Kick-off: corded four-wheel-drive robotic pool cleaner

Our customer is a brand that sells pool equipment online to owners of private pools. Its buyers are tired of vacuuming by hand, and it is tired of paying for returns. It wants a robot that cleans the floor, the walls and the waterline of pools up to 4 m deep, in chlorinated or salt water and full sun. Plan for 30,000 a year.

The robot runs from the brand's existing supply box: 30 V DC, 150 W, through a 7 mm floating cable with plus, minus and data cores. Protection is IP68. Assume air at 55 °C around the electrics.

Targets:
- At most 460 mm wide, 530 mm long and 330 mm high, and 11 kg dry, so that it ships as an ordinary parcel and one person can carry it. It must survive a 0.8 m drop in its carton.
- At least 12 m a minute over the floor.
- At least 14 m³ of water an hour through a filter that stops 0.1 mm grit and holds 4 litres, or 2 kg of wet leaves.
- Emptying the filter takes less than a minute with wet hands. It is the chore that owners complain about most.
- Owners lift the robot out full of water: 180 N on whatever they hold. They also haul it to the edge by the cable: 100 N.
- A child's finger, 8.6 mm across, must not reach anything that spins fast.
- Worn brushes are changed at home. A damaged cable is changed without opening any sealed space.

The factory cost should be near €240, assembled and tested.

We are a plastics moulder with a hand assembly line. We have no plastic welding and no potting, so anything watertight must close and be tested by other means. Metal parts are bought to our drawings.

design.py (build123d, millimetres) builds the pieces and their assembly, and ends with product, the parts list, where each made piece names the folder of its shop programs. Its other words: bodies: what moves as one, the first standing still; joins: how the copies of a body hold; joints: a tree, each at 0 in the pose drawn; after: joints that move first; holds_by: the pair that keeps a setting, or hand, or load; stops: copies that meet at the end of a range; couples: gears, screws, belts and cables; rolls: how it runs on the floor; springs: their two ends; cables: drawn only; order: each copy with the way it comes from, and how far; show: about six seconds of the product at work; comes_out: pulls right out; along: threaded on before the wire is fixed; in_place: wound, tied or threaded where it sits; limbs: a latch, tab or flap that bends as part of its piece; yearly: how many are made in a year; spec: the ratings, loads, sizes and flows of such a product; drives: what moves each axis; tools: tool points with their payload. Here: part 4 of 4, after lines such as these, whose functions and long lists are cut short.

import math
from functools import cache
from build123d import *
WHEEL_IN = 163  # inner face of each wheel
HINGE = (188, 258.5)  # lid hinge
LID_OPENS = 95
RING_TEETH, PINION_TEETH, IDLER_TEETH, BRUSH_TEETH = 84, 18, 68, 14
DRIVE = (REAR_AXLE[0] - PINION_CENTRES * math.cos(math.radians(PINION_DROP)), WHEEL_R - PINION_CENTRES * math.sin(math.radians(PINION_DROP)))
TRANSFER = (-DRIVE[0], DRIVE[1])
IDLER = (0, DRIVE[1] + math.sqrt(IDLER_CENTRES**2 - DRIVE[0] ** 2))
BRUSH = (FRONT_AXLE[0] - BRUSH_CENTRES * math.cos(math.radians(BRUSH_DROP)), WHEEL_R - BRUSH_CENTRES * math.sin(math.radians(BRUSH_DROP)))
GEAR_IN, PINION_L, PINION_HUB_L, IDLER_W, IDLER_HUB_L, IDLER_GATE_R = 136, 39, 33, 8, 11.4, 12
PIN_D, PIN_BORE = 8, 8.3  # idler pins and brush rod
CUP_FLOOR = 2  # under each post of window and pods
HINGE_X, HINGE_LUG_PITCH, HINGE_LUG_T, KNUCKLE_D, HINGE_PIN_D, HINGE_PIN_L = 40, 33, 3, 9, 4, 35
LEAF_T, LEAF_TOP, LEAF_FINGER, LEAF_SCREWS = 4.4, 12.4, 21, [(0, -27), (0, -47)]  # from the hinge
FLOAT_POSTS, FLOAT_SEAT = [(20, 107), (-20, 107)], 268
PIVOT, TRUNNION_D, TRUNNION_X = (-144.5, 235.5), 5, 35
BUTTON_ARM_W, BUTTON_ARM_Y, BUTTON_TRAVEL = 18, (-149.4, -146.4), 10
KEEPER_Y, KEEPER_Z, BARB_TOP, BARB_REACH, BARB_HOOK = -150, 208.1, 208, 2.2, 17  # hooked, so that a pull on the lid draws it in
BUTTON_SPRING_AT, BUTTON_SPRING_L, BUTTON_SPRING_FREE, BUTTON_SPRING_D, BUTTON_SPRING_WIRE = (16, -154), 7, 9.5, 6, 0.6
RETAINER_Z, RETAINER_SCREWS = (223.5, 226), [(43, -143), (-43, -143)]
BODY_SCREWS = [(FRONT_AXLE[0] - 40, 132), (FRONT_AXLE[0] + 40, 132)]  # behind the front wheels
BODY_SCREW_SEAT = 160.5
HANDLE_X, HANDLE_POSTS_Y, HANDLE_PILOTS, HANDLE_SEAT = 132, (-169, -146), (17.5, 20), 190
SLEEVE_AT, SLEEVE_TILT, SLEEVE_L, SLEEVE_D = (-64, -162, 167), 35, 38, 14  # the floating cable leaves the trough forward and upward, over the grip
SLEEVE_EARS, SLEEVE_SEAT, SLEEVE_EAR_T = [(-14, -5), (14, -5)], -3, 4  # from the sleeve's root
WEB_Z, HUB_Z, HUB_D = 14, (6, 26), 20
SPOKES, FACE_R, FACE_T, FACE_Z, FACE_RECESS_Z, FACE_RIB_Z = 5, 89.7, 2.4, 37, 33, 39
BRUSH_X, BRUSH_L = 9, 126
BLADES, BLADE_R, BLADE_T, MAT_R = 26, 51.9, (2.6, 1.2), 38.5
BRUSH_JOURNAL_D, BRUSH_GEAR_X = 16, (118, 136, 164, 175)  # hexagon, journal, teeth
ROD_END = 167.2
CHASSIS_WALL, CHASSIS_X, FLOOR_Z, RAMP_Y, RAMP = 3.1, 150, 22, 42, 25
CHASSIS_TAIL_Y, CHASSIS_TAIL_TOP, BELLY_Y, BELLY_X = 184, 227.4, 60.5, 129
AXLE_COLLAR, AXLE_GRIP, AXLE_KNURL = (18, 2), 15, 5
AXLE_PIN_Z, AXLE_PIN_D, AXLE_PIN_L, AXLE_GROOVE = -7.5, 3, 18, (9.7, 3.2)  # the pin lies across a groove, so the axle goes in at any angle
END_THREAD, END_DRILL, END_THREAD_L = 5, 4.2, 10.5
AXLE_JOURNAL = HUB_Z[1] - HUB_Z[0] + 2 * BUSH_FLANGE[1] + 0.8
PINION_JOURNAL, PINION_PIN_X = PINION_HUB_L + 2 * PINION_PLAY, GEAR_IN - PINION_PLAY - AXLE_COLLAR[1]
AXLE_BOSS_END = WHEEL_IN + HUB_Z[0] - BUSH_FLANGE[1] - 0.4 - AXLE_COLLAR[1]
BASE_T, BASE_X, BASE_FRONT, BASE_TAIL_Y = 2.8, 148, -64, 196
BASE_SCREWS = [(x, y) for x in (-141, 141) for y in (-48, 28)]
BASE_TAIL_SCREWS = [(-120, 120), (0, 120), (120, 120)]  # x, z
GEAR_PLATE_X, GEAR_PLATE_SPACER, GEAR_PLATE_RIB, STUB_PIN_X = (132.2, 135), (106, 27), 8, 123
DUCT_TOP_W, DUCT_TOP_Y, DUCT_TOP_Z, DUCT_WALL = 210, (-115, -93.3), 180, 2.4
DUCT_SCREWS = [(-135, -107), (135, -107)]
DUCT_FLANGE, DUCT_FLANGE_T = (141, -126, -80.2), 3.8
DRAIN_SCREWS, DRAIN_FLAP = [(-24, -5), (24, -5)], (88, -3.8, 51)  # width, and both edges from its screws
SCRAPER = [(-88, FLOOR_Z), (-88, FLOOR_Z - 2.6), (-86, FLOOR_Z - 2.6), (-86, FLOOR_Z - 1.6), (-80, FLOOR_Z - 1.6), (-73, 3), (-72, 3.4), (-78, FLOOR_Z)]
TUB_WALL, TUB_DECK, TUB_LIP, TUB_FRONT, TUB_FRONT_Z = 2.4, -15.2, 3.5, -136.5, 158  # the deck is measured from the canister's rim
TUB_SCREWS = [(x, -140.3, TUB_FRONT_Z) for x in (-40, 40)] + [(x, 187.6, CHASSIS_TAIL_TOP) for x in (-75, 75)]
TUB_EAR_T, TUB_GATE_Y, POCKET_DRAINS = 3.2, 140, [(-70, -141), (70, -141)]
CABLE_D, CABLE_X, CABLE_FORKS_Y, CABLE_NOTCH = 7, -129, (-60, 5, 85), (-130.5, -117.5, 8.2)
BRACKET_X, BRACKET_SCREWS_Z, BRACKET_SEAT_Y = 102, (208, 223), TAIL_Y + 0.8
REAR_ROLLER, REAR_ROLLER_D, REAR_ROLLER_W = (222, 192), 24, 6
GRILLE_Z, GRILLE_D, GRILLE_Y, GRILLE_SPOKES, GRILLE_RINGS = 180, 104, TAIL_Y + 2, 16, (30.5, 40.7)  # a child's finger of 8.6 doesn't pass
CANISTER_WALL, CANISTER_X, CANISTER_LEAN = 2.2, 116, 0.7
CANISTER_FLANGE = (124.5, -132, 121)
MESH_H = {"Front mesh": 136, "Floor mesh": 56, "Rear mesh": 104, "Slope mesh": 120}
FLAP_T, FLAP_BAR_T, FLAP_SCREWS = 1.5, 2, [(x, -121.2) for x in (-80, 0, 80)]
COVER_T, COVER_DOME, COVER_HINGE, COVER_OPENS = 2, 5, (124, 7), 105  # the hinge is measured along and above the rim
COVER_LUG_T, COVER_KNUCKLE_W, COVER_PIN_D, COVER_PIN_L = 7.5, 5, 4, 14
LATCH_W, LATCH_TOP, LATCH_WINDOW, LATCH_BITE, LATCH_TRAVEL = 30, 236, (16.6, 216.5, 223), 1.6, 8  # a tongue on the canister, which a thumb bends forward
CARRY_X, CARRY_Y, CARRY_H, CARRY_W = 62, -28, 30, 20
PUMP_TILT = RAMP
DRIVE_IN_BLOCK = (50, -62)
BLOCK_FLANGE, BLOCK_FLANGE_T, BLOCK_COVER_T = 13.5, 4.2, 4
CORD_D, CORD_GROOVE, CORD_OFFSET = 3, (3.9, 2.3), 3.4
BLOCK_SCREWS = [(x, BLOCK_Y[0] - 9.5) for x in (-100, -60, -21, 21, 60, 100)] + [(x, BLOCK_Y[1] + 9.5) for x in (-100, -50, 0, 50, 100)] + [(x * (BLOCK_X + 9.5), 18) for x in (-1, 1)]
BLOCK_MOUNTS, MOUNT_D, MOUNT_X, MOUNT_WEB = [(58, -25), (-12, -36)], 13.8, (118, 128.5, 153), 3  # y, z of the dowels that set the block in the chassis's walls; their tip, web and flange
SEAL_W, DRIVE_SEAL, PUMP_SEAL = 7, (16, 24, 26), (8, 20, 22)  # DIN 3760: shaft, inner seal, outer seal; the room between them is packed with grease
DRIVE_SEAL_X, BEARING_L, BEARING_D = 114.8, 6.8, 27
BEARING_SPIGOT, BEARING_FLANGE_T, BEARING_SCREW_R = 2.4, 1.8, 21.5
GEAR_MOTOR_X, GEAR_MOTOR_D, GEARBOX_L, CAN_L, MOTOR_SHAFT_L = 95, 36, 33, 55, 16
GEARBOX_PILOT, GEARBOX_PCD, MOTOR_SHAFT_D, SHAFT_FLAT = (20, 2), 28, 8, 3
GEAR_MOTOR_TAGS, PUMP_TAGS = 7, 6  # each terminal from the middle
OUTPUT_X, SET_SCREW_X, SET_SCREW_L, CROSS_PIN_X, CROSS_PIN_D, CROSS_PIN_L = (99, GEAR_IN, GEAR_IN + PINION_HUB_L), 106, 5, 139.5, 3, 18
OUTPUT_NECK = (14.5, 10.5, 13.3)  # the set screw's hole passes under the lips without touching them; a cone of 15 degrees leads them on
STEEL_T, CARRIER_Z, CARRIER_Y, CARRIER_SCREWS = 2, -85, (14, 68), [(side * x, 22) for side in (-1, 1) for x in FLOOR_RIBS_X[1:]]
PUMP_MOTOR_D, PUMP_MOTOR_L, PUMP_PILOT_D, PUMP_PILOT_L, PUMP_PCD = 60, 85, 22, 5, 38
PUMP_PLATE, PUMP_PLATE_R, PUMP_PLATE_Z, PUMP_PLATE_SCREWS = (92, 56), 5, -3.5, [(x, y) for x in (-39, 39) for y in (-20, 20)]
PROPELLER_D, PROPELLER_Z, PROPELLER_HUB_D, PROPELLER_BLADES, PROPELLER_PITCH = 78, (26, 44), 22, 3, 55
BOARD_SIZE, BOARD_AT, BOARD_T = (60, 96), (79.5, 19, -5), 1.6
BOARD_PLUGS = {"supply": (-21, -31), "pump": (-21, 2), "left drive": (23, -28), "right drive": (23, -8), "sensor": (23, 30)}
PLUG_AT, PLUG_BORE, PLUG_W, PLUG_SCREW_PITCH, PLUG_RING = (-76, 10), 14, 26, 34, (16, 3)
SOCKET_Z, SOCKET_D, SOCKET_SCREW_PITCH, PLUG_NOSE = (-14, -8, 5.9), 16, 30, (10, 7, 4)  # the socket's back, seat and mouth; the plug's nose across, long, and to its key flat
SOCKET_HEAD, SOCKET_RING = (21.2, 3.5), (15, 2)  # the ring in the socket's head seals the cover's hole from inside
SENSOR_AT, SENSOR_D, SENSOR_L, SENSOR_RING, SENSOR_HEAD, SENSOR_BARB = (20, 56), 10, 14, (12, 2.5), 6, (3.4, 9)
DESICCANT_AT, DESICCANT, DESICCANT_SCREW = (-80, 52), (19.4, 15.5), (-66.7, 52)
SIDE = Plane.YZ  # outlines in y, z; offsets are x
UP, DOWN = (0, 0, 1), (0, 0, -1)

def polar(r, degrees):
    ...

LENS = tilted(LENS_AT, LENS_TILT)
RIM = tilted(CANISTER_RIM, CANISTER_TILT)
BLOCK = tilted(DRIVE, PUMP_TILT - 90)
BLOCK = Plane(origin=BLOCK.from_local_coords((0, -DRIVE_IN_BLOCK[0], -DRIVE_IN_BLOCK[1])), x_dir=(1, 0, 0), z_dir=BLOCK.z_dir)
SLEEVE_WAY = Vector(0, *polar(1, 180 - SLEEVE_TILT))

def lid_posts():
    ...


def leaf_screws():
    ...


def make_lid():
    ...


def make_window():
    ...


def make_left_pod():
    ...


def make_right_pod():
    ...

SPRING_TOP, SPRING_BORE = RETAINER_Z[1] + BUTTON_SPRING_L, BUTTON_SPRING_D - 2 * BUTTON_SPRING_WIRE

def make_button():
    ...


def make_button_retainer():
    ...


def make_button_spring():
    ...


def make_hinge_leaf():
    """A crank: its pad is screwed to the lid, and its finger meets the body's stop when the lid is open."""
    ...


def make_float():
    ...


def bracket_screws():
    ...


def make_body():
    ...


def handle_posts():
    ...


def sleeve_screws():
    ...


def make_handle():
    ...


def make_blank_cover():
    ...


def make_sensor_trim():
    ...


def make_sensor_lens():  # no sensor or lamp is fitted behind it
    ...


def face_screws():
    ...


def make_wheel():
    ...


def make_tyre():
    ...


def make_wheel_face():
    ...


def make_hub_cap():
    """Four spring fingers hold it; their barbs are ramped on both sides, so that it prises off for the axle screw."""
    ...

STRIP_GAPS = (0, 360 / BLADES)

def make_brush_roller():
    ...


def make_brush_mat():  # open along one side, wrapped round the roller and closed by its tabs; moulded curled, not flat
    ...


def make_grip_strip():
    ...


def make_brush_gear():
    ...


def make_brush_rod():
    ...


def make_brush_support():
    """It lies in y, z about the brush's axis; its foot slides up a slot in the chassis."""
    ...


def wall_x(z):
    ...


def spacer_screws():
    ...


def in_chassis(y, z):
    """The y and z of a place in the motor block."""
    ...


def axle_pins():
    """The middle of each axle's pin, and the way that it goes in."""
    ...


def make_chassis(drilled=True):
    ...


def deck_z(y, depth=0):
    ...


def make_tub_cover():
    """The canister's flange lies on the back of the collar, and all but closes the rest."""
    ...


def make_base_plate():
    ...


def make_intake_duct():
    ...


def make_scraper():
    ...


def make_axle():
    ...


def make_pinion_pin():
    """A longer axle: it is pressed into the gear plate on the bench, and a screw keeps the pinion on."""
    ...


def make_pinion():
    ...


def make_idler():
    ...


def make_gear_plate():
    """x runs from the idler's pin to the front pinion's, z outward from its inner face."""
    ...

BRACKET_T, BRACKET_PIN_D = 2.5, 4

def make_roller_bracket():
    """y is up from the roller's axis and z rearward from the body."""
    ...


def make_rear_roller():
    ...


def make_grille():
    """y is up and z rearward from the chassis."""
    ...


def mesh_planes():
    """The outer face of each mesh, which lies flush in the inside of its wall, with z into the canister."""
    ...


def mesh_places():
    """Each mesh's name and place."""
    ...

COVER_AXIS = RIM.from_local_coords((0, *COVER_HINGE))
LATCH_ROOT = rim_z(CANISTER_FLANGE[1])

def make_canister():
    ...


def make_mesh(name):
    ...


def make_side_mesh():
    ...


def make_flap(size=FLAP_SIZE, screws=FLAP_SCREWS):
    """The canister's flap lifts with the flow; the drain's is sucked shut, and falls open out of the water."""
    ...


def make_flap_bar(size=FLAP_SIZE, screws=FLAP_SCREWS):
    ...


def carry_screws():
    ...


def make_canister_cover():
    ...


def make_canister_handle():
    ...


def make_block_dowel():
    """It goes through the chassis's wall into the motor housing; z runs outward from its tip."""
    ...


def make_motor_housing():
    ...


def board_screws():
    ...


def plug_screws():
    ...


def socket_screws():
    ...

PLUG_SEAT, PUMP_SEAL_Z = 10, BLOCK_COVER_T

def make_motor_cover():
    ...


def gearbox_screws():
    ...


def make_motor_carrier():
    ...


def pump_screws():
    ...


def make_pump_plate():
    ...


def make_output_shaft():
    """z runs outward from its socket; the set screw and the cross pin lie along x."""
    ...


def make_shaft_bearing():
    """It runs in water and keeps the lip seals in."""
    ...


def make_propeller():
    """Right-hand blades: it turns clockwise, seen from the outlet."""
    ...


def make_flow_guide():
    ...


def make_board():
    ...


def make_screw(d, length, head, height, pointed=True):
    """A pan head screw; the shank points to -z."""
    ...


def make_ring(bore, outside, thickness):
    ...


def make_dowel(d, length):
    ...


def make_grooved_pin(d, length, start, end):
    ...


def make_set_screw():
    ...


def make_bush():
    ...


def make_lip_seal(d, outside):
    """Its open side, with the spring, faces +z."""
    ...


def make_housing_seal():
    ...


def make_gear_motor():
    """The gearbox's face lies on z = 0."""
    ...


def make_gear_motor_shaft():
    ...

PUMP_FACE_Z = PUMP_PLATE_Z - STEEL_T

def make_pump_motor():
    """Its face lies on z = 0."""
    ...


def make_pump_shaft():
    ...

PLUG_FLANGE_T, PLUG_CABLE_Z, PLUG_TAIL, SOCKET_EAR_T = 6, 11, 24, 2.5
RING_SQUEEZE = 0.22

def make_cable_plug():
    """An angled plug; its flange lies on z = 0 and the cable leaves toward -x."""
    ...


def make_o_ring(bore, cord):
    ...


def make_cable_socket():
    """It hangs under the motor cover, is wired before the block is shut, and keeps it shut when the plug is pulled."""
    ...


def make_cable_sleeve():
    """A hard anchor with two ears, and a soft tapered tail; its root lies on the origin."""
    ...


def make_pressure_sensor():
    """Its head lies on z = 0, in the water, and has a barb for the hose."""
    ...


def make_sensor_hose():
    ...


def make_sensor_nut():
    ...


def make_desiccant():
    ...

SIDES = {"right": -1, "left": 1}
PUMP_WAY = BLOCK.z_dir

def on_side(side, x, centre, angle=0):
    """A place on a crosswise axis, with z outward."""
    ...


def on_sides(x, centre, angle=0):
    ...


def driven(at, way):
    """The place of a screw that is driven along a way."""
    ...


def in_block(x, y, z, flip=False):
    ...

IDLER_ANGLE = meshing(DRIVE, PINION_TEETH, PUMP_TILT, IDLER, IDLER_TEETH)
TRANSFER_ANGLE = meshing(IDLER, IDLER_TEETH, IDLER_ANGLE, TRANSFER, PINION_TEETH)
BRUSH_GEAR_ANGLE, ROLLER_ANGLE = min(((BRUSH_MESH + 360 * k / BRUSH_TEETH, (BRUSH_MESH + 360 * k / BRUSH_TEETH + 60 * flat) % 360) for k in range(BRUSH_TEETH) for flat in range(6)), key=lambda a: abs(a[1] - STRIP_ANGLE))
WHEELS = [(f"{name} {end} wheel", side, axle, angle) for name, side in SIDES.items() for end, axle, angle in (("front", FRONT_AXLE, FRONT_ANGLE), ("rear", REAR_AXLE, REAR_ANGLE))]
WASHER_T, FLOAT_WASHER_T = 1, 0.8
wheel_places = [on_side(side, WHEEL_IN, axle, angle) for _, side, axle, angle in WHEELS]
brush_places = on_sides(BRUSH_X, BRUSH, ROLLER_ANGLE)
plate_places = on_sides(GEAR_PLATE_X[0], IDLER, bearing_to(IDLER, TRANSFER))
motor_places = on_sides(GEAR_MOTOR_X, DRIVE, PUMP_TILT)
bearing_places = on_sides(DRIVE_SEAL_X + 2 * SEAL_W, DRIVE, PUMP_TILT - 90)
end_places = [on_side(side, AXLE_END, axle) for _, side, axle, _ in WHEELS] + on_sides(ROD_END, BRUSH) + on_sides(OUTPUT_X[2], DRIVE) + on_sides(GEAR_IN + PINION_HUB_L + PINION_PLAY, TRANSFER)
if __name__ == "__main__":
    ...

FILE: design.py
    mount_places = [on_side(side, MOUNT_X[0], in_chassis(*p)) for side in SIDES.values() for p in BLOCK_MOUNTS]
    bracket_places = [Plane(origin=(x, BRACKET_SEAT_Y, REAR_ROLLER[1]), x_dir=(-1, 0, 0), z_dir=(0, 1, 0)).location for x in (-BRACKET_X, BRACKET_X)]
    flap_place = Pos(0, FLAP_SCREWS[0][1], DUCT_TOP_Z + CANISTER_WALL)
    drain_place = Pos(0, DRAIN_SCREWS[0][1], FLOOR_Z - BASE_T) * Rot(0, 180, 0)
    plug_place = in_block(*PLUG_AT, PLUG_SEAT)
    pump_place = in_block(0, 0, PUMP_FACE_Z)
    meshes = mesh_planes()
    block_dowel, cover_pin = make_block_dowel(), make_grooved_pin(COVER_PIN_D, COVER_PIN_L, 1 / 2, 1)

    wheel, tyre, wheel_face, hub_cap, axle, bush = make_wheel(), make_tyre(), make_wheel_face(), make_hub_cap(), make_axle(), make_bush()
    roller, mat, strip, brush_gear = make_brush_roller(), make_brush_mat(), make_grip_strip(), make_brush_gear()
    pinion, idler, gear_plate, output_shaft, shaft_bearing = make_pinion(), make_idler(), make_gear_plate(), make_output_shaft(), make_shaft_bearing()
    gear_motor, gear_motor_shaft = make_gear_motor(), make_gear_motor_shaft()
    inner_seal, outer_seal = (make_lip_seal(DRIVE_SEAL[0], d) for d in DRIVE_SEAL[1:])
    leaf, bracket, rear_roller, side_mesh = make_hinge_leaf(), make_roller_bracket(), make_rear_roller(), make_side_mesh()
    screw, short_screw, long_screw = (make_screw(3.5, length, 6.6, 2.9) for length in (13, 9.5, 16))
    small_screw, plug_screw = make_screw(2.9, 9.5, 5.5, 2.4), make_screw(4.2, 16, 8, 3.5)
    m3, m4, m5, set_screw = make_screw(3, 6, 5.6, 2.4, False), make_screw(4, 8, 8, 3.1, False), make_screw(5, 10, 9.5, 3.7, False), make_set_screw()
    washer, float_washer = make_ring(5.3, 15, WASHER_T), make_ring(3.7, 11, FLOAT_WASHER_T)
    pinion_pin, cross_pin, axle_pin = make_pinion_pin(), make_dowel(CROSS_PIN_D, CROSS_PIN_L), make_grooved_pin(AXLE_PIN_D, AXLE_PIN_L, 0, 1)
    idler_pin, hinge_pin, roller_pin = make_grooved_pin(PIN_D, 30, 0, 1 / 2), make_grooved_pin(HINGE_PIN_D, HINGE_PIN_L, 1 / 3, 2 / 3), make_grooved_pin(BRACKET_PIN_D, 14, 1 / 2, 1)

    assembly = Compound(children=[
        Location() * make_chassis(),  # Chassis-1
        Location() * make_base_plate(),  # Base plate-1
        drain_place * make_flap(DRAIN_FLAP, DRAIN_SCREWS),  # Drain flap-1
        drain_place * Pos(0, 0, FLAP_T) * make_flap_bar(DRAIN_FLAP, DRAIN_SCREWS),  # Drain bar-1
        *[drain_place * Pos(x, 0, FLAP_T + FLAP_BAR_T) * small_screw for x, _ in DRAIN_SCREWS],  # Drain screw
        Location() * make_tub_cover(),  # Tub cover-1
        *[Pos(x, y, z + TUB_EAR_T) * screw for x, y, z in TUB_SCREWS],  # Tub screw
        Location() * make_intake_duct(),  # Intake duct-1
        Pos(0, SCRAPER[0][0], FLOOR_Z) * make_scraper(),  # Scraper-1
        Location() * make_body(),  # Body-1
        Location() * make_handle(),  # Handle-1
        Location() * make_blank_cover(),  # Blank cover-1
        Location() * make_sensor_trim(),  # Sensor trim-1
        LENS.location * make_sensor_lens(),  # Sensor lens-1
        Pos(SLEEVE_AT) * make_cable_sleeve(),  # Cable sleeve-1
        *[Pos(x, y, z + SLEEVE_EAR_T) * long_screw for x, y, z in sleeve_screws()],  # Sleeve screw
        *[driven((x, y, FLOOR_Z - BASE_T), UP) * screw for x, y in BASE_SCREWS],  # Base screw
        *[driven((x, BASE_TAIL_Y + BRACKET_T * (x == 0), z), (0, -1, 0)) * screw for x, z in BASE_TAIL_SCREWS],  # Tail screw
        *[driven((x, y, FLOOR_Z - DUCT_FLANGE_T), UP) * screw for x, y in DUCT_SCREWS],  # Duct screw
        *[on_side(side, BODY_SCREW_SEAT, p) * screw for side in SIDES.values() for p in BODY_SCREWS],  # Body screw
        *[driven((x, y, HANDLE_SEAT - CHASSIS_WALL), UP) * long_screw for x, y in handle_posts()],  # Handle screw
        # lid
        Location() * make_lid(),  # Lid-1
        Location() * make_window(),  # Window-1
        Location() * make_left_pod(),  # Left pod-1
        Location() * make_right_pod(),  # Right pod-1
        Location() * make_float(),  # Float-1
        Location() * make_button(),  # Button-1
        Location() * make_button_retainer(),  # Button retainer-1
        Pos(*BUTTON_SPRING_AT, RETAINER_Z[1]) * make_button_spring(),  # Button spring-1
        *[Pos(x, *HINGE) * leaf for x in (-HINGE_X, HINGE_X)],  # Hinge leaf
        *[p * hinge_pin for p in on_sides(HINGE_X - HINGE_PIN_L / 2, HINGE)],  # Hinge pin
        *[driven((x, y, HINGE[1] + LEAF_TOP - LEAF_T), UP) * screw for x, y in leaf_screws()],  # Hinge screw
        *[driven((x, y, z - CUP_FLOOR), UP) * small_screw for x, y, z in lid_posts()],  # Lid screw
        *[driven((x, y, RETAINER_Z[0]), UP) * screw for x, y in RETAINER_SCREWS],  # Retainer screw
        *[Pos(x, y, FLOAT_SEAT - FLOAT_WASHER_T) * float_washer for x, y in FLOAT_POSTS],  # Float washer
        *[driven((x, y, FLOAT_SEAT - FLOAT_WASHER_T), UP) * screw for x, y in FLOAT_POSTS],  # Float screw
        # wheels and gear train
        *[on_side(side, AXLE_BOSS_END, centre, 90) * axle for _, side, centre, _ in WHEELS],  # Axle
        *[Plane(origin=at - way * AXLE_PIN_L / 2, z_dir=way).location * axle_pin for at, way in axle_pins()],  # Axle pin
        *[p * wheel for p in wheel_places],  # Wheel
        *[p * tyre for p in wheel_places],  # Tyre
        *[p * wheel_face for p in wheel_places],  # Wheel face
        *[p * hub_cap for p in wheel_places],  # Hub cap
        *[p * q * bush for p in wheel_places for q in (Pos(0, 0, HUB_Z[0]) * Rot(180, 0, 0), Pos(0, 0, HUB_Z[1]))],  # Wheel bush
        *[p * driven((x, y, WEB_Z), UP) * screw for p in wheel_places for x, y in face_screws()],  # Face screw
        *[p * washer for p in end_places],  # End washer
        *[p * Pos(0, 0, WASHER_T) * m5 for p in end_places],  # End screw, thread lock
        *[p * pinion for p in on_sides(GEAR_IN, DRIVE, PUMP_TILT) + on_sides(GEAR_IN, TRANSFER, TRANSFER_ANGLE)],  # Pinion
        *[p * idler for p in on_sides(GEAR_IN, IDLER, IDLER_ANGLE)],  # Idler gear
        *[p * gear_plate for p in plate_places],  # Gear plate
        *[p * idler_pin for p in on_sides(STUB_PIN_X, IDLER)],  # Idler pin
        *[p * pinion_pin for p in on_sides(PINION_PIN_X, TRANSFER)],  # Pinion pin
        *[on_side(side, wall_x(p[1]) + 0.01, p) * screw for side in SIDES.values() for p in spacer_screws()],  # Gear plate screw
        # brush
        Pos(0, *BRUSH) * SIDE.location * make_brush_support(),  # Brush support-1
        on_side(1, 0, BRUSH) * make_brush_rod(),  # Brush rod-1
        *[p * roller for p in brush_places],  # Brush roller
        *[p * mat for p in brush_places],  # Brush mat
        *[p * Rot(0, 0, a) * Pos(MAT_R, 0, 0) * strip for p in brush_places for a in STRIP_GAPS],  # Grip strip
        *[p * brush_gear for p in on_sides(BRUSH_GEAR_X[0], BRUSH, BRUSH_GEAR_ANGLE)],  # Brush gear
        # tail
        *[p * bracket for p in bracket_places],  # Roller bracket
        *[p * rear_roller for p in on_sides(BRACKET_X, REAR_ROLLER)],  # Rear roller
        *[p * roller_pin for p in on_sides(BRACKET_X - 7, REAR_ROLLER)],  # Roller pin
        *[driven((x, BRACKET_SEAT_Y + BRACKET_T, z), (0, -1, 0)) * long_screw for x, z in bracket_screws()],  # Bracket screw
        Plane(origin=(0, CHASSIS_TAIL_Y, GRILLE_Z), x_dir=(-1, 0, 0), z_dir=(0, 1, 0)).location * make_grille(),  # Outlet grille-1
        # canister
        Location() * make_canister(),  # Canister-1
        Location() * make_canister_cover(),  # Canister cover-1
        *[p * cover_pin for p in on_sides(CANISTER_FLANGE[0] - COVER_PIN_L, (COVER_AXIS.Y, COVER_AXIS.Z))],  # Cover pin
        RIM.location * Pos(0, CARRY_Y, COVER_T + COVER_DOME) * make_canister_handle(),  # Canister handle-1
        *[RIM.location * driven((x, y, COVER_DOME), UP) * screw for x, y in carry_screws()],  # Canister screw
        meshes["Front mesh"].location * make_mesh("Front mesh"),  # Front mesh-1
        meshes["Floor mesh"].location * make_mesh("Floor mesh"),  # Floor mesh-1
        meshes["Rear mesh"].location * make_mesh("Rear mesh"),  # Rear mesh-1
        meshes["Slope mesh"].location * make_mesh("Slope mesh"),  # Slope mesh-1
        *[place * side_mesh for name, place in mesh_places() if name == "Side mesh"],  # Side mesh
        flap_place * make_flap(),  # Non-return flap-1
        flap_place * Pos(0, 0, FLAP_T) * make_flap_bar(),  # Flap bar-1
        *[flap_place * Pos(x, 0, FLAP_T + FLAP_BAR_T) * small_screw for x, _ in FLAP_SCREWS],  # Flap screw
        # motor block
        BLOCK.location * make_motor_housing(),  # Motor housing-1
        BLOCK.location * make_motor_cover(),  # Motor cover-1
        in_block(0, 0, CORD_D / 2 - CORD_GROOVE[1] - 0.3) * make_housing_seal(),  # Housing seal-1
        *[in_block(x, y, BLOCK_COVER_T) * screw for x, y in BLOCK_SCREWS],  # Cover screw
        *[p * block_dowel for p in mount_places],  # Block dowel
        *[p * Pos(0, 0, MOUNT_X[1] - MOUNT_X[0] + MOUNT_WEB) * screw for p in mount_places],  # Block screw
        BLOCK.location * make_motor_carrier(),  # Motor carrier-1
        *[in_block(x, y, CARRIER_Z + STEEL_T) * short_screw for x, y in CARRIER_SCREWS],  # Carrier screw
        *[p * gear_motor for p in motor_places],  # Gear motor
        *[p * gear_motor_shaft for p in motor_places],  # Gear motor shaft
        *[p * Pos(x, y, STEEL_T) * m3 for p in motor_places for x, y in gearbox_screws()],  # Gear motor screw, thread lock
        *[p * output_shaft for p in on_sides(OUTPUT_X[0], DRIVE, PUMP_TILT)],  # Output shaft
        *[p * driven((SHAFT_FLAT + SET_SCREW_L, 0, 0), (-1, 0, 0)) * set_screw for p in on_sides(SET_SCREW_X, DRIVE, PUMP_TILT)],  # Set screw, thread lock
        *[p * Pos(-CROSS_PIN_L / 2, 0, 0) * Rot(0, 90, 0) * cross_pin for p in on_sides(CROSS_PIN_X, DRIVE, PUMP_TILT)],  # Cross pin
        *[p * inner_seal for p in on_sides(DRIVE_SEAL_X, DRIVE)],  # Inner drive seal
        *[p * outer_seal for p in on_sides(DRIVE_SEAL_X + SEAL_W, DRIVE)],  # Outer drive seal
        *[p * shaft_bearing for p in bearing_places],  # Shaft bearing
        *[p * Pos(0, way * BEARING_SCREW_R, BEARING_SPIGOT + BEARING_FLANGE_T) * small_screw for p in bearing_places for way in (-1, 1)],  # Bearing screw
        pump_place * make_pump_plate(),  # Pump plate-1
        pump_place * make_pump_motor(),  # Pump motor-1
        pump_place * make_pump_shaft(),  # Pump motor shaft-1
        *[in_block(x, y, PUMP_PLATE_Z) * m4 for x, y in pump_screws()],  # Pump motor screw, thread lock
        *[in_block(x, y, PUMP_FACE_Z, True) * screw for x, y in PUMP_PLATE_SCREWS],  # Pump plate screw
        in_block(0, 0, PUMP_SEAL_Z) * make_lip_seal(*PUMP_SEAL[:2]),  # Inner pump seal-1
        in_block(0, 0, PUMP_SEAL_Z + SEAL_W) * make_lip_seal(*PUMP_SEAL[::2]),  # Outer pump seal-1
        BLOCK.location * make_propeller(),  # Propeller-1
        in_block(0, 0, PROPELLER_Z[1]) * m4,  # Propeller screw, thread lock-1
        BLOCK.location * make_flow_guide(),  # Flow guide-1
        in_block(*BOARD_AT, True) * make_board(),  # Control board-1
        *[in_block(x, y, BOARD_AT[2] - BOARD_T, True) * small_screw for x, y in board_screws()],  # Board screw
        in_block(*SENSOR_AT, BLOCK_COVER_T) * make_pressure_sensor(),  # Pressure sensor-1
        in_block(*SENSOR_AT, BLOCK_COVER_T + SENSOR_RING[1] * (1 - RING_SQUEEZE) / 2) * make_o_ring(*SENSOR_RING),  # Sensor seal-1
        in_block(*SENSOR_AT, 0, True) * make_sensor_nut(),  # Sensor nut-1
        Pos(SENSOR_AT[0], 0, 0) * make_sensor_hose(),  # Sensor hose-1
        in_block(*DESICCANT_AT, 0) * make_desiccant(),  # Desiccant-1
        in_block(*DESICCANT_SCREW, -DESICCANT[1], True) * float_washer,  # Desiccant washer-1
        in_block(*DESICCANT_SCREW, -DESICCANT[1] - FLOAT_WASHER_T, True) * short_screw,  # Desiccant screw-1
        in_block(*PLUG_AT, 0) * make_cable_socket(),  # Cable socket-1
        in_block(*PLUG_AT, SOCKET_Z[2] - SOCKET_RING[1] * (1 - RING_SQUEEZE) / 2) * make_o_ring(*SOCKET_RING),  # Socket seal-1
        *[in_block(x, y, SOCKET_Z[1] - SOCKET_EAR_T, True) * small_screw for x, y in socket_screws()],  # Socket screw
        plug_place * make_cable_plug(),  # Cable plug-1
        plug_place * Pos(0, 0, PLUG_RING[1] * (1 - RING_SQUEEZE) / 2) * make_o_ring(*PLUG_RING),  # Plug seal-1
        *[in_block(x, y, PLUG_SEAT + PLUG_FLANGE_T) * plug_screw for x, y in plug_screws()],  # Plug screw
    ])


# ---------------------------------------------------------------- the product

NAVY, BLACK, GREY, WHITE = "#14306e plastic", "#18191b plastic", "#c4c4bc plastic", "#ecebe4 plastic"
GEAR_MOTOR = "brushed DC planetary gear motor 36 mm, 30 V, 17 W, 110 rpm, 1.5 N m, ball-bearing output"
PUMP_MOTOR = "brushed DC motor 60 mm, 30 V, 85 W, 2800 rpm, 0.29 N m, clockwise, two ball bearings, suppressed, with thermal cut-out"
AXIS = [1, 0, 0]


def copies(name, first, last=None):
    """Copies 1 to first, or first to last."""
    return [f"{name}-{k}" for k in (range(first, last + 1) if last else range(1, first + 1))]


def made(material, finish, **more):
    return {"material": material, "finish": finish, **more}


def stainless(name, **more):
    return {"bought": name, "material": "stainless steel 316", "finish": "stainless steel", **more}


def tapped(d, pitch, start, end):
    return {"male": False, "d": d, "pitch": pitch, "from": list(start), "to": list(end)}


def end_tapped(z, way=1):
    return tapped(END_THREAD, 0.8, (0, 0, z), (0, 0, z - way * END_THREAD_L))


def hinge(name, centre, x=0, on="frame", **more):
    return {"name": name, "type": "hinge", "on": on, "moves": name, "at": [x, *centre], "axis": AXIS, **more}


def put(names, way, travel):
    return {"put": [names] if isinstance(names, str) else names, "from": list(way), "travel": travel}


def polar_way(degrees):
    return 0, *polar(1, degrees)


def first(name):
    return {"put": [name]}


def lead(d, colour, *stops):
    """A lead inside the motor block, through (place, way) in the block's frame."""
    way = lambda v: list(BLOCK.from_local_coords(v) - BLOCK.origin)
    return {"d": d, "finish": f"{colour} plastic", "through": [["frame", list(BLOCK.from_local_coords(p)), way(v)] for p, v in stops]}


def board_plug(name, aside=0):
    u, v = BOARD_PLUGS[name]
    return BOARD_AT[0] + u, BOARD_AT[1] - v + aside, BOARD_AT[2] - BOARD_T - 1


def motor_leads(colour, pole):
    """One core to each motor, with slack to lift the cover off; pole is 1 or -1."""
    (y, z), tag = DRIVE_IN_BLOCK, GEAR_MOTOR_X - GEARBOX_L - CAN_L - 3
    return [
        lead(2.2, colour, (board_plug("pump", 2 * pole), DOWN), ((58, 8 + 4 * pole, -46), (-0.2, -0.2, -1)), ((PUMP_MOTOR_D / 2 + 5, PUMP_TAGS * pole, PUMP_FACE_Z - PUMP_MOTOR_L + 20.4), (-1, 0, 0))),
        lead(1.6, colour, (board_plug("left drive", 1.25 * pole), DOWN), ((104 + pole, 20, -36), (0, -1, -0.4)), ((84, -20 - pole, -50), (-1, 0, 0)), ((66 - pole, 16, -38), (0, 1, 0.2)), ((16, y + GEAR_MOTOR_TAGS * pole, -36), (-1, 0, 0)), ((tag, y + GEAR_MOTOR_TAGS * pole, z + 12), DOWN)),
        lead(1.6, colour, (board_plug("right drive", 1.25 * pole), DOWN), ((96 + pole, 6, -30), (0, -1, -0.3)), ((84, -12 - pole, -38), (-1, 0, 0)), ((72 - pole, 16, -32), (0, 1, 0)), ((40, 38 + pole, -40), (-1, 0.3, 0)), ((6, y + 4 * pole, -40), (-1, 0, 0)), ((-tag, y + GEAR_MOTOR_TAGS * pole, z + 12), DOWN)),
    ]


made_pieces = {
    **{name: made("ASA", NAVY) for name in ("Chassis", "Body", "Handle", "Lid", "Blank cover", "Brush support")},
    **{name: made("ASA", BLACK) for name in ("Base plate", "Intake duct", "Wheel", "Wheel face", "Flow guide", "Outlet grille", "Button")},
    **{name: made("ASA", GREY) for name in ("Left pod", "Right pod", "Sensor trim")},
    **{name: made("PC", "clear") for name in ("Window", "Sensor lens", "Canister cover")},
    **{name: made("acetal (POM)", WHITE) for name in ("Pinion", "Idler gear", "Brush gear", "Shaft bearing", "Button retainer")},
    **{name: made("PP-GF30", BLACK) for name in ("Motor housing", "Motor cover", "Gear plate", "Propeller", "Roller bracket", "Hinge leaf", "Block dowel")},
    **{name: made("PP", BLACK) for name in ("Hub cap", "Brush roller", "Rear roller", "Canister", "Flap bar", "Drain bar", "Tub cover")},
    **{name: made("PP", WHITE, flexible=True) for name in (*MESH_H, "Side mesh")},
    **{name: made("galvanised steel DX51D", "zinc steel") for name in ("Motor carrier", "Pump plate")},
    "Canister handle": made("PP", GREY),
    "Tyre": made("TPU", "black rubber"),
    "Brush mat": made("TPE", "dark grey rubber"),
    "Grip strip": made("TPE", "#dcdcda plastic"),
    "Scraper": made("TPE", "black rubber"),
    "Non-return flap": made("silicone", "grey rubber"),
    "Drain flap": made("silicone", "black rubber"),
    "Float": made("foam", "#d8d8d2 plastic"),
    "Button spring": made("stainless steel 304", "stainless steel"),
    "Axle": made("stainless steel 316", "stainless steel", threads=[end_tapped(AXLE_COLLAR[1] + AXLE_JOURNAL)]),
    "Pinion pin": made("stainless steel 316", "stainless steel", threads=[end_tapped(AXLE_COLLAR[1] + PINION_JOURNAL)]),
    "Brush rod": made("stainless steel 316", "stainless steel", threads=[end_tapped(ROD_END), end_tapped(-ROD_END, -1)]),
    "Output shaft": made("stainless steel 316", "stainless steel", threads=[end_tapped(OUTPUT_X[2] - OUTPUT_X[0]), tapped(4, 0.7, (OUTPUT_NECK[0] / 2, 0, SET_SCREW_X - OUTPUT_X[0]), (MOTOR_SHAFT_D / 2, 0, SET_SCREW_X - OUTPUT_X[0]))]),
    "Control board": made("FR4", "green"),
}

bought_pieces = {
    **{f"{name} screw": stainless("TAPPING 3.5x13") for name in ("Base", "Tail", "Duct", "Body", "Hinge", "Retainer", "Float", "Face", "Gear plate", "Canister", "Cover", "Block", "Pump plate", "Tub")},
    **{f"{name} screw": stainless("TAPPING 3.5x16") for name in ("Handle", "Bracket", "Sleeve")},
    **{f"{name} screw": stainless("TAPPING 2.9x9.5") for name in ("Lid", "Flap", "Drain", "Board", "Bearing", "Socket")},
    **{name: stainless("ISO7045 M4x8") for name in ("Pump motor screw, thread lock", "Propeller screw, thread lock")},
    **{f"{name} screw": stainless("TAPPING 3.5x9.5") for name in ("Carrier", "Desiccant")},
    "Plug screw": stainless("TAPPING 4.2x16"),
    "Gear motor screw, thread lock": stainless("ISO7045 M3x6"),
    "End screw, thread lock": stainless("ISO7045 M5x10"),
    "Set screw, thread lock": stainless("ISO4026 M4x5"),
    "End washer": stainless("large washer ISO7093 M5, 15 x 1, A4", grams=1.2),
    **{f"{name} washer": stainless("large washer ISO7093 M3.5, 11 x 0.8, A4", grams=0.5) for name in ("Float", "Desiccant")},
    "Idler pin": stainless("grooved pin ISO 8745 8 x 30, grooved over half its length, A4", grams=11.7),
    "Cross pin": stainless("ISO2338 3x18"),
    "Hinge pin": stainless("grooved pin ISO 8742 4 x 35, grooved in the middle, A4", grams=3.4),
    **{f"{name} pin": stainless("grooved pin ISO 8745 4 x 14, grooved over half its length, A4", grams=1.4) for name in ("Roller", "Cover")},
    "Axle pin": stainless("grooved pin ISO 8740 3 x 18, A4", grams=1),
    "Wheel bush": {"bought": "flanged plain bush 12 x 14 x 9, flange 20, plastic", "material": "acetal (POM)", "finish": "dark grey plastic", "grams": 0.8},
    **{
        f"{place} {name} seal": {"bought": f"rotary shaft seal {sizes[0]} x {d} x {SEAL_W}, {kind}, nbr, stainless spring, greased", "material": "rubber NBR", "finish": "black rubber", "grams": 5}
        for name, sizes, kind in (("drive", DRIVE_SEAL, "type A"), ("pump", PUMP_SEAL, "pressure type with a short lip, 2 bar at 3000 rpm")) for place, d in zip(("Inner", "Outer"), sizes[1:])
    },
    "Housing seal": {"bought": "O-ring 212 x 3, EPDM", "material": "rubber EPDM", "finish": "black rubber", "grams": 6},
    **{f"{name} seal": {"bought": f"ORING {bore}x{cord}", "material": "rubber EPDM", "finish": "black rubber"} for name, (bore, cord) in (("Plug", PLUG_RING), ("Socket", SOCKET_RING), ("Sensor", SENSOR_RING))},
    "Gear motor": {"bought": GEAR_MOTOR, "material": "zinc-plated steel", "finish": "zinc steel", "grams": 375, "threads": [tapped(3, 0.5, (x, y, 0), (x, y, -7)) for x, y in gearbox_screws()]},
    "Gear motor shaft": stainless(GEAR_MOTOR, grams=9),
    "Pump motor": {"bought": PUMP_MOTOR, "material": "zinc-plated steel", "finish": "zinc steel", "grams": 980, "threads": [tapped(4, 0.7, (x, y, 0), (x, y, -8)) for x, y in pump_screws()]},
    "Pump motor shaft": stainless(PUMP_MOTOR, grams=22, threads=[tapped(4, 0.7, (0, 0, PROPELLER_Z[1] - 2.5 - PUMP_FACE_Z), (0, 0, PROPELLER_Z[1] - 11.5 - PUMP_FACE_Z))]),

    "Pressure sensor": {"bought": "gel-filled pressure and temperature sensor 0 to 2 bar, I2C, 3.3 V, with hose barb, bulkhead M10 x 1", "material": "stainless steel 316", "finish": "stainless steel", "grams": 24, "threads": [{**tapped(SENSOR_D, 1, (0, 0, -2), (0, 0, -SENSOR_L)), "male": True}]},
    "Sensor nut": stainless("ISO4035 M10x1"),
    "Cable plug": {"bought": "angled underwater plug, 3 poles, 48 V 10 A, IP68, moulded on its cable", "material": "PA6-GF30", "finish": "black plastic", "grams": 70},
    "Cable socket": {"bought": "keyed bulkhead socket, 3 poles, 48 V 10 A, IP68 also when unplugged, contacts moulded in, with lead and VH plug", "material": "PA6-GF30", "finish": "black plastic", "grams": 14},
    "Cable sleeve": {"bought": "flanged strain relief with bend guard for 7 mm cable, moulded on its cable", "material": "PA6", "finish": "black plastic", "grams": 8},
    "Sensor hose": {"bought": "silicone hose 3 x 5, 45 long", "material": "silicone", "finish": "grey rubber", "grams": 0.7},
    "Desiccant": {"bought": "silica gel capsule 19.4 x 15.5, 2 g", "material": "HDPE", "finish": "white plastic", "grams": 3},
}

bodies, joints, couples, joins, wheel_steps, side_steps = {"frame": ["Chassis-1"]}, [], [], [], [], {k: [] for k in ("seals", "motors", "shafts", "gears", "mounts", "pinions", "tail", "brush", "brush ends", "mats")}
for k, (name, side, centre, _) in enumerate(WHEELS, 1):
    out, back = (side, 0, 0), (-side, 0, 0)
    face_set = copies("Face screw", SPOKES * (k - 1) + 1, SPOKES * k)
    inner, outer = copies("Wheel bush", 2 * k - 1, 2 * k)
    bodies[name] = [f"Wheel-{k}", f"Tyre-{k}", f"Wheel face-{k}", f"Hub cap-{k}", inner, outer, *face_set]
    joints.append(hinge(name, centre, side * (WHEEL_IN + WEB_Z)))
    joins += [[f"Axle-{k}", "Chassis-1", "press"], [f"Axle pin-{k}", "Chassis-1", "press"], [inner, f"Wheel-{k}", "press"], [outer, f"Wheel-{k}", "press"], [f"Hub cap-{k}", f"Wheel face-{k}", "snap"]]
    joins.append([f"Tyre-{k}", f"Wheel-{k}", "press"])  # stretched over the rim's bead and onto its keys
    wheel_steps += [
        {"group": name, "steps": [first(f"Wheel-{k}"), put(inner, back, 20), put(outer, out, 25), put(f"Tyre-{k}", out, 45), put(f"Wheel face-{k}", out, 30), put(face_set, back, 30)]},
        put(f"@{name}", out, 40), put(f"End washer-{k}", out, 25), put(f"End screw, thread lock-{k}", out, 30), put(f"Hub cap-{k}", out, 15),
    ]
for k, (name, side) in enumerate(SIDES.items(), 1):
    out, back = (side, 0, 0), (-side, 0, 0)
    strips = copies("Grip strip", 2 * k - 1, 2 * k)
    bodies[f"{name} drive"] = [f"Gear motor shaft-{k}", f"Output shaft-{k}", f"Set screw, thread lock-{k}", f"Cross pin-{k}", f"Pinion-{k}", f"End washer-{6 + k}", f"End screw, thread lock-{6 + k}"]
    bodies[f"{name} idler"], bodies[f"{name} front pinion"], bodies[f"{name} rear roller"] = [f"Idler gear-{k}"], [f"Pinion-{2 + k}"], [f"Rear roller-{k}"]
    bodies[f"{name} brush"] = [f"Brush roller-{k}", f"Brush mat-{k}", f"Brush gear-{k}", *strips]
    joints += [hinge(f"{name} {part}", centre, side * x) for part, centre, x in (("drive", DRIVE, GEAR_IN), ("idler", IDLER, GEAR_IN), ("front pinion", TRANSFER, GEAR_IN), ("brush", BRUSH, BRUSH_L / 2), ("rear roller", REAR_ROLLER, BRACKET_X))]
    couples += [
        {"follows": f"{name} drive", "drive": f"{name} rear wheel", "ratio": RING_TEETH / PINION_TEETH, "between": [f"Pinion-{k}", f"Wheel-{2 * k}"]},
        {"follows": f"{name} idler", "drive": f"{name} drive", "ratio": -PINION_TEETH / IDLER_TEETH, "between": [f"Idler gear-{k}", f"Pinion-{k}"]},
        {"follows": f"{name} front pinion", "drive": f"{name} idler", "ratio": -IDLER_TEETH / PINION_TEETH, "between": [f"Pinion-{2 + k}", f"Idler gear-{k}"]},
        {"follows": f"{name} front wheel", "drive": f"{name} front pinion", "ratio": PINION_TEETH / RING_TEETH, "between": [f"Wheel-{2 * k - 1}", f"Pinion-{2 + k}"]},
        {"follows": f"{name} brush", "drive": f"{name} front wheel", "ratio": RING_TEETH / BRUSH_TEETH, "between": [f"Brush gear-{k}", f"Wheel-{2 * k - 1}"]},
    ]
    joins += [[a, b, "press"] for a, b in (
        (f"Inner drive seal-{k}", "Motor housing-1"), (f"Outer drive seal-{k}", "Motor housing-1"),
        (f"Cross pin-{k}", f"Output shaft-{k}"), (f"Idler pin-{k}", f"Gear plate-{k}"), (f"Pinion pin-{k}", f"Gear plate-{k}"), (f"Hinge pin-{k}", f"Hinge leaf-{k}"), (f"Roller pin-{k}", f"Roller bracket-{k}"),
        (f"Cover pin-{k}", "Canister-1"), (strips[0], f"Brush mat-{k}"), (strips[1], f"Brush mat-{k}"),  # the strips are rolled into their dovetails while the mat lies open
    )]
    joins.append([f"Brush mat-{k}", f"Brush roller-{k}", "snap"])
    side_steps["seals"] += [put(piece, out, 25) for piece in (f"Inner drive seal-{k}", f"Outer drive seal-{k}", f"Shaft bearing-{k}", copies("Bearing screw", 2 * k - 1, 2 * k))]
    side_steps["motors"] += [{"put": [f"Gear motor-{k}", f"Gear motor shaft-{k}"], "path": [[-side * 2.3, 0, 0], list(PUMP_WAY * 45)]}, put(copies("Gear motor screw, thread lock", 4 * k - 3, 4 * k), out, 20)]
    side_steps["shafts"] += [put(f"Output shaft-{k}", out, 45), put(f"Set screw, thread lock-{k}", PUMP_WAY, 70), put(f"Cross pin-{k}", PUMP_WAY, 20)]
    side_steps["gears"] += [
        {"group": f"{name} gear plate", "steps": [first(f"Gear plate-{k}"), put([f"Idler pin-{k}", f"Pinion pin-{k}"], out, 20), put(f"Idler gear-{k}", out, 25)]},
        {"put": [f"@{name} gear plate"], "path": [[-side * 35, 0, 0], [0, 0, 220]]}, put(copies("Gear plate screw", 2 * k - 1, 2 * k), out, 25),
    ]
    side_steps["mounts"] += [put(copies("Block dowel", 2 * k - 1, 2 * k), out, 40), put(copies("Block screw", 2 * k - 1, 2 * k), out, 40)]
    side_steps["pinions"] += [put([f"Pinion-{k}", f"Pinion-{2 + k}"], out, 45), put([f"End washer-{n + k}" for n in (6, 8)], out, 15), put([f"End screw, thread lock-{n + k}" for n in (6, 8)], out, 20)]
    side_steps["tail"] += [
        {"group": f"{name} bracket", "steps": [first(f"Roller bracket-{k}"), put(f"Rear roller-{k}", (0, 1, 0), 25), put(f"Roller pin-{k}", out, 20)]},
        put(f"@{name} bracket", (0, 1, 0), 15), put(copies("Bracket screw", 2 * k - 1, 2 * k), (0, 1, 0), 35),
    ]
    side_steps["brush"].append(put(f"Brush roller-{k}", DOWN, 100))
    side_steps["mats"] += [{"group": f"{name} mat", "steps": [first(f"Brush mat-{k}"), put(strips, polar_way(ROLLER_ANGLE + STRIP_GAPS[1] / 2), 20)]}, {"put": [f"@{name} mat"], "in_place": "wound"}]
    side_steps["brush ends"] += [put(f"Brush gear-{k}", out, 60), put(f"End washer-{4 + k}", out, 15), put(f"End screw, thread lock-{4 + k}", out, 20)]

MESHES = [f"{name}-1" for name in MESH_H] + copies("Side mesh", 2)
bodies["propeller"] = ["Pump motor shaft-1", "Propeller-1", "Propeller screw, thread lock-1"]
bodies["lid"] = ["Lid-1", "Window-1", "Left pod-1", "Right pod-1", "Float-1", "Button retainer-1", "Button spring-1", *copies("Hinge leaf", 2), *copies("Hinge pin", 2), *copies("Hinge screw", 4), *copies("Lid screw", 9), *copies("Retainer screw", 2), *copies("Float washer", 2), *copies("Float screw", 2)]
bodies["button"] = ["Button-1"]
bodies["canister"] = ["Canister-1", "Non-return flap-1", "Flap bar-1", *MESHES, *copies("Cover pin", 2), *copies("Flap screw", 3)]
bodies["canister cover"] = ["Canister cover-1", "Canister handle-1", *copies("Canister screw", 2)]
CANISTER_LIFT, LID_OPEN = 240, {"button": BUTTON_TRAVEL, "lid": LID_OPENS}
PUMP_RUN = lambda turns: {"propeller": 360 * turns}

product = {
    "name": "Robotic pool cleaner",
    "yearly": 30000,
    "pieces": {**{name: {"folder": name.lower().replace(" ", "_").replace("-", "_"), **entry} for name, entry in made_pieces.items()}, **bought_pieces},
    "bodies": bodies,
    "joins": joins + [
        *([mesh, "Canister-1", "overmould"] for mesh in MESHES),
        ["Brush rod-1", "Brush support-1", "press"],  # a push fit that only centres the rod; its end screws keep it in
        ["Outlet grille-1", "Chassis-1", "snap"],
        ["Sensor hose-1", "Pressure sensor-1", "press"],
        ["Blank cover-1", "Handle-1", "glue"], ["Sensor trim-1", "Handle-1", "glue"], ["Sensor lens-1", "Sensor trim-1", "glue"],  # solvent-bonded in their seats
        ["Inner pump seal-1", "Motor cover-1", "press"], ["Outer pump seal-1", "Motor cover-1", "press"], ["Pump motor-1", "Motor cover-1", "press"],
    ],
    "joints": joints + [
        {"name": "propeller", "type": "hinge", "on": "frame", "moves": "propeller", "at": list(BLOCK.origin), "axis": list(-PUMP_WAY)},  # forward is clockwise from the outlet, which throws the water rearward
        hinge("lid", HINGE, axis=[-1, 0, 0], range=[0, LID_OPENS], after={"button": BUTTON_TRAVEL}, holds_by="hand"),
        hinge("button", PIVOT, on="lid", range=[0, BUTTON_TRAVEL]),
        {"name": "canister", "type": "slide", "on": "frame", "moves": "canister", "at": [0, 0, DUCT_TOP_Z], "axis": [0, 0, 1], "range": [0, CANISTER_LIFT], "after": LID_OPEN, "comes_out": True, "holds_by": "hand"},
        hinge("canister cover", (COVER_AXIS.Y, COVER_AXIS.Z), on="canister", axis=[-1, 0, 0], range=[0, COVER_OPENS], after={**LID_OPEN, "canister": CANISTER_LIFT, "canister latch": LATCH_TRAVEL}, holds_by="hand"),
    ],
    "limbs": [{
        "name": "canister latch", "of": "Canister-1", "box": [[-LATCH_W / 2 - 0.3, CANISTER_FLANGE[1] - 4, LATCH_ROOT + 0.6], [LATCH_W / 2 + 0.3, CANISTER_FLANGE[1] + CANISTER_WALL + 0.3, LATCH_TOP + 1]],
        "at": [0, CANISTER_FLANGE[1], LATCH_ROOT + 0.6], "axis": AXIS, "range": [0, LATCH_TRAVEL], "after": {**LID_OPEN, "canister": CANISTER_LIFT},
    }],
    "stops": [
        {"joint": "lid", "at": 0, "between": ["Lid-1", "Handle-1"]}, {"joint": "lid", "at": LID_OPENS, "between": ["Hinge leaf-1", "Body-1"]},
        {"joint": "button", "at": 0, "between": ["Button-1", "Button retainer-1"]}, {"joint": "button", "at": BUTTON_TRAVEL, "between": ["Button-1", "Button retainer-1"]},
        {"joint": "canister", "at": 0, "between": ["Canister-1", "Intake duct-1"]},
        *({"joint": "canister cover", "at": at, "between": ["Canister cover-1", "Canister-1"]} for at in (0, COVER_OPENS)),
    ],
    "springs": [{"copy": "Button spring-1", "from": ["lid", [*BUTTON_SPRING_AT, RETAINER_Z[1]]], "to": ["button", [*BUTTON_SPRING_AT, SPRING_TOP]]}],
    "couples": couples,
    "rolls": {"along": [0, -1, 0], "wheels": [[name, f"Tyre-{k}"] for k, (name, *_) in enumerate(WHEELS, 1)]},
    # each gear motor turns both wheels and the brush of its side through its pinion; the whole is rated at the rear wheel
    "drives": [{"joint": f"{name} rear wheel", "by": [f"Gear motor-{k}", f"Gear motor shaft-{k}"], "rated": 6.3, "peak": 12.6, "speed": 140, "brake": False} for k, name in enumerate(SIDES, 1)]
    + [{"joint": "propeller", "by": ["Pump motor-1", "Pump motor shaft-1"], "rated": 0.29, "peak": 0.4, "speed": 16800, "brake": False}],
    "tools": [{"on": "Canister-1", "at": [0, -50, 30], "payload_kg": 2}],
    # Rails: 30 V, 5 A from the control box's isolating supply, through the floating cable, its plug and the socket to J1 and the fuse; 3.3 V, 0.1 A from the board's converter.
    # The processor reads all three shunts and gives the pump only what the wheels leave of 4.9 A: 3.2 A beside their rated torque, 1.8 A beside their peak,
    # and its own peak only at its start, with the wheels still. The 6.3 A fuse backs up the supply's own trip.
    # Pump motor: 30 V, 3.6 A rated and about 2.5 A at work, low-side switch Q1 with a shunt, lead from J2; red on + turns it clockwise.
    # Gear motors: 30 V, 0.8 A rated and about 0.4 A at work, bridges U3 and U4, whose limit of 1.5 A gives the peak torque, leads from J3 and J4.
    # Pressure sensor: 3.3 V, I2C, lead from J5. Accelerometer and gyroscope: on the board. Data: the cable's third core, which the box
    # holds at 30 V and either end pulls low (Q2), so that the 1.7 V lost in the return core don't count.
    # No brakes or encoders; the stop button is on the control box, which cuts the 30 V.
    "cables": [
        {"d": CABLE_D, "finish": "#9aa4ad plastic", "through": [
            *(["frame", list(Vector(SLEEVE_AT) + SLEEVE_WAY * s), list(-SLEEVE_WAY)] for s in (SLEEVE_L + 3, 0)),
            ["frame", [SLEEVE_AT[0] - 22, -144.5, 155], [-1, 0, 0]], ["frame", [-106, -144.5, 159], [-1, 0, 0.25]], ["frame", [CABLE_X, -121.5, 162], [0, 1, 0]],
            *(["frame", [CABLE_X, y, deck_z(y, TUB_WALL + CABLE_D / 2 + 0.1)], list(RIM.y_dir)] for y in CABLE_FORKS_Y),
            # a loop behind the block lets it be lowered out with the plug still on
            ["frame", [CABLE_X, 135, 212], [0, 1, -0.1]], ["frame", [-102, 165, 205], [1, 0, -0.3]], ["frame", [-72, 168, 168], [0, 0, -1]], ["frame", [-72, 168, 130], [0, 0, -1]],
            ["frame", [-102, 162, 100], [-1, -0.3, 0]], ["frame", [-131, 146, 122], [0, -0.4, 1]],
            ["frame", list(BLOCK.from_local_coords((PLUG_AT[0] - PLUG_TAIL, PLUG_AT[1], PLUG_SEAT + PLUG_CABLE_Z))), [1, 0, 0]]]},
        lead(4, "grey", ((*PLUG_AT, SOCKET_Z[0]), DOWN), ((-54, 26, -32), (1, 0.7, 0)), ((0, 42, -30), (1, 0, 0)), ((42, 46, -28), (1, 0, 0)), (board_plug("supply"), UP)),
        lead(2.4, "grey", (board_plug("sensor"), DOWN), ((80, 10, -24), (0, 1, 0)), ((78, 48, -24), (0, 1, 0)), ((60, 64, -24), (-1, 0, 0)), ((SENSOR_AT[0] + 14, 58, -23), (-1, 0, 0)), ((*SENSOR_AT, BLOCK_COVER_T - SENSOR_L), UP)),
        *motor_leads("red", 1), *motor_leads("black", -1),
    ],
    "order": [
        first("Chassis-1"), put(copies("Axle", 1, 2), (-1, 0, 0), 20), put(copies("Axle", 3, 4), (1, 0, 0), 20), put(["Axle pin-1", "Axle pin-3"], UP, 25), put(["Axle pin-2", "Axle pin-4"], DOWN, 25),
        *side_steps["gears"], put("Brush support-1", DOWN, 80),
        {"group": "intake", "steps": [first("Intake duct-1"), {"put": ["Scraper-1"], "path": [[0, 0, 2], [0, 20, 0]]}]}, put("@intake", DOWN, 170), put(copies("Duct screw", 2), DOWN, 20),
        {"group": "block", "steps": [
            first("Motor housing-1"), *side_steps["seals"],
            {"group": "traction", "steps": [first("Motor carrier-1"), *side_steps["motors"]]}, put("@traction", PUMP_WAY, 95), put(copies("Carrier screw", 4), PUMP_WAY, 100), *side_steps["shafts"],
            put("Housing seal-1", PUMP_WAY, 10),
            {"group": "cover", "steps": [
                first("Motor cover-1"), put("Inner pump seal-1", PUMP_WAY, 20), put("Outer pump seal-1", PUMP_WAY, 20),
                {"group": "sensor", "steps": [first("Pressure sensor-1"), put("Sensor seal-1", -PUMP_WAY, 20)]}, put("@sensor", PUMP_WAY, 20), put(["Sensor nut-1", "Desiccant-1", "Control board-1"], -PUMP_WAY, 20),
                {"group": "socket", "steps": [first("Cable socket-1"), put("Socket seal-1", PUMP_WAY, 20)]}, put("@socket", -PUMP_WAY, 20),
                put("Desiccant washer-1", -PUMP_WAY, 10), put(["Desiccant screw-1", *copies("Board screw", 4), *copies("Socket screw", 2)], -PUMP_WAY, 20),
                {"group": "pump", "steps": [{"put": ["Pump motor-1", "Pump motor shaft-1"]}, put("Pump plate-1", PUMP_WAY, 55), put(copies("Pump motor screw, thread lock", 4), PUMP_WAY, 55)]},
                put("@pump", -PUMP_WAY, 55), put(copies("Pump plate screw", 4), -PUMP_WAY, 100),
            ]},
            put("@cover", PUMP_WAY, 100), put(copies("Cover screw", len(BLOCK_SCREWS)), PUMP_WAY, 25),
            # the plug hangs down through the open chassis on its cable
            {"group": "plug", "steps": [first("Cable plug-1"), put("Plug seal-1", -PUMP_WAY, 18)]}, put("@plug", PUMP_WAY, 20), put(copies("Plug screw", 2), PUMP_WAY, 30),
            put("Propeller-1", PUMP_WAY, 25), put("Propeller screw, thread lock-1", PUMP_WAY, 15),
        ]},
        put("@block", DOWN, 190), *side_steps["mounts"], {"put": ["Sensor hose-1"], "in_place": "threaded"},
        {"group": "base", "steps": [first("Base plate-1"), put("Drain flap-1", DOWN, 15), put("Drain bar-1", DOWN, 15), put(copies("Drain screw", 2), DOWN, 20)]},
        put("@base", DOWN, 190), put(copies("Base screw", 4), DOWN, 20), put(["Tail screw-1", "Tail screw-3"], (0, 1, 0), 20), *side_steps["pinions"],
        put("Cable sleeve-1", UP, 40), put(copies("Sleeve screw", 2), UP, 45), put("Tub cover-1", UP, 110), put(copies("Tub screw", 4), UP, 45),  # the cable is clipped into the cover's forks as it goes on
        {"group": "filter", "steps": [
            {"put": MESHES}, put("Canister-1", DOWN, 220), put("Non-return flap-1", UP, 40), put("Flap bar-1", UP, 40), put(copies("Flap screw", 3), UP, 40),
            {"group": "filter cover", "steps": [first("Canister cover-1"), put("Canister handle-1", UP, 15), put(copies("Canister screw", 2), -RIM.z_dir, 25)]}, put("@filter cover", RIM.z_dir, 45),
            put("Cover pin-1", (-1, 0, 0), 15), put("Cover pin-2", (1, 0, 0), 15),
        ]},
        put("@filter", UP, 230),
        {"group": "top", "steps": [
            first("Body-1"), put(copies("Hinge leaf", 2), UP, 35), put("Hinge pin-1", (-1, 0, 0), 38), put("Hinge pin-2", (1, 0, 0), 38),
            {"group": "grip", "steps": [first("Handle-1"), put(["Blank cover-1", "Sensor trim-1"], UP, 15), put("Sensor lens-1", UP, 15)]}, put("@grip", UP, 90),
            {"group": "lid", "steps": [
                first("Lid-1"), put(["Window-1", "Left pod-1", "Right pod-1"], UP, 25), put(copies("Lid screw", 9), DOWN, 50), put("Float-1", DOWN, 40), put(copies("Float washer", 2), DOWN, 30), put(copies("Float screw", 2), DOWN, 35),
                put("Button-1", DOWN, 50), put("Button spring-1", DOWN, 25), put("Button retainer-1", DOWN, 40), put(copies("Retainer screw", 2), DOWN, 30),
            ]},
            {"put": ["@lid"], "path": [[0, BARB_REACH + 0.1, 0.05], [0, 0, 70]]}, put(copies("Hinge screw", 4), DOWN, 210),
        ]},
        # the cable's bare far end is passed up through the finger slot; the swivel is fitted to it last
        put("@top", UP, 200), put(copies("Handle screw", 4), DOWN, 190), put(copies("Body screw", 1, 2), (-1, 0, 0), 20), put(copies("Body screw", 3, 4), (1, 0, 0), 20), *side_steps["tail"],
        put("Flow guide-1", PUMP_WAY, 120), put("Outlet grille-1", (0, 1, 0), 30), put("Tail screw-2", (0, 1, 0), 20),
        *side_steps["brush"], put("Brush rod-1", (1, 0, 0), 345), *side_steps["brush ends"], *wheel_steps, *side_steps["mats"],
    ],
    "show": [
        {"move": {"roll": 480, **PUMP_RUN(10)}, "seconds": 2, "steady": True},
        {"move": {"roll": 120, **PUMP_RUN(18)}, "seconds": 1.5, "steady": True},
        {"move": {"button": BUTTON_TRAVEL}, "seconds": 0.3},
        {"move": {"lid": LID_OPENS}, "seconds": 1},
        {"move": {"canister": 220}, "seconds": 1.2},
    ],
    "spec": {
        "size": [412, 480, 292], "grams": 10000, "volts": 30, "watts": 150, "ip": 68, "depth_m": 4, "ambient": 55, "use": "outdoor, wet",
        "loads": [
            {"on": "Handle-1", "newtons": 180, "way": [0, -1, 0.15], "at": [0, -213, 164]},  # lifted out full of water
            {"on": "Cable sleeve-1", "newtons": 100, "way": list(SLEEVE_WAY), "at": list(Vector(SLEEVE_AT) + SLEEVE_WAY * 5)},  # hauled to the edge by its cable
        ],
    },
}
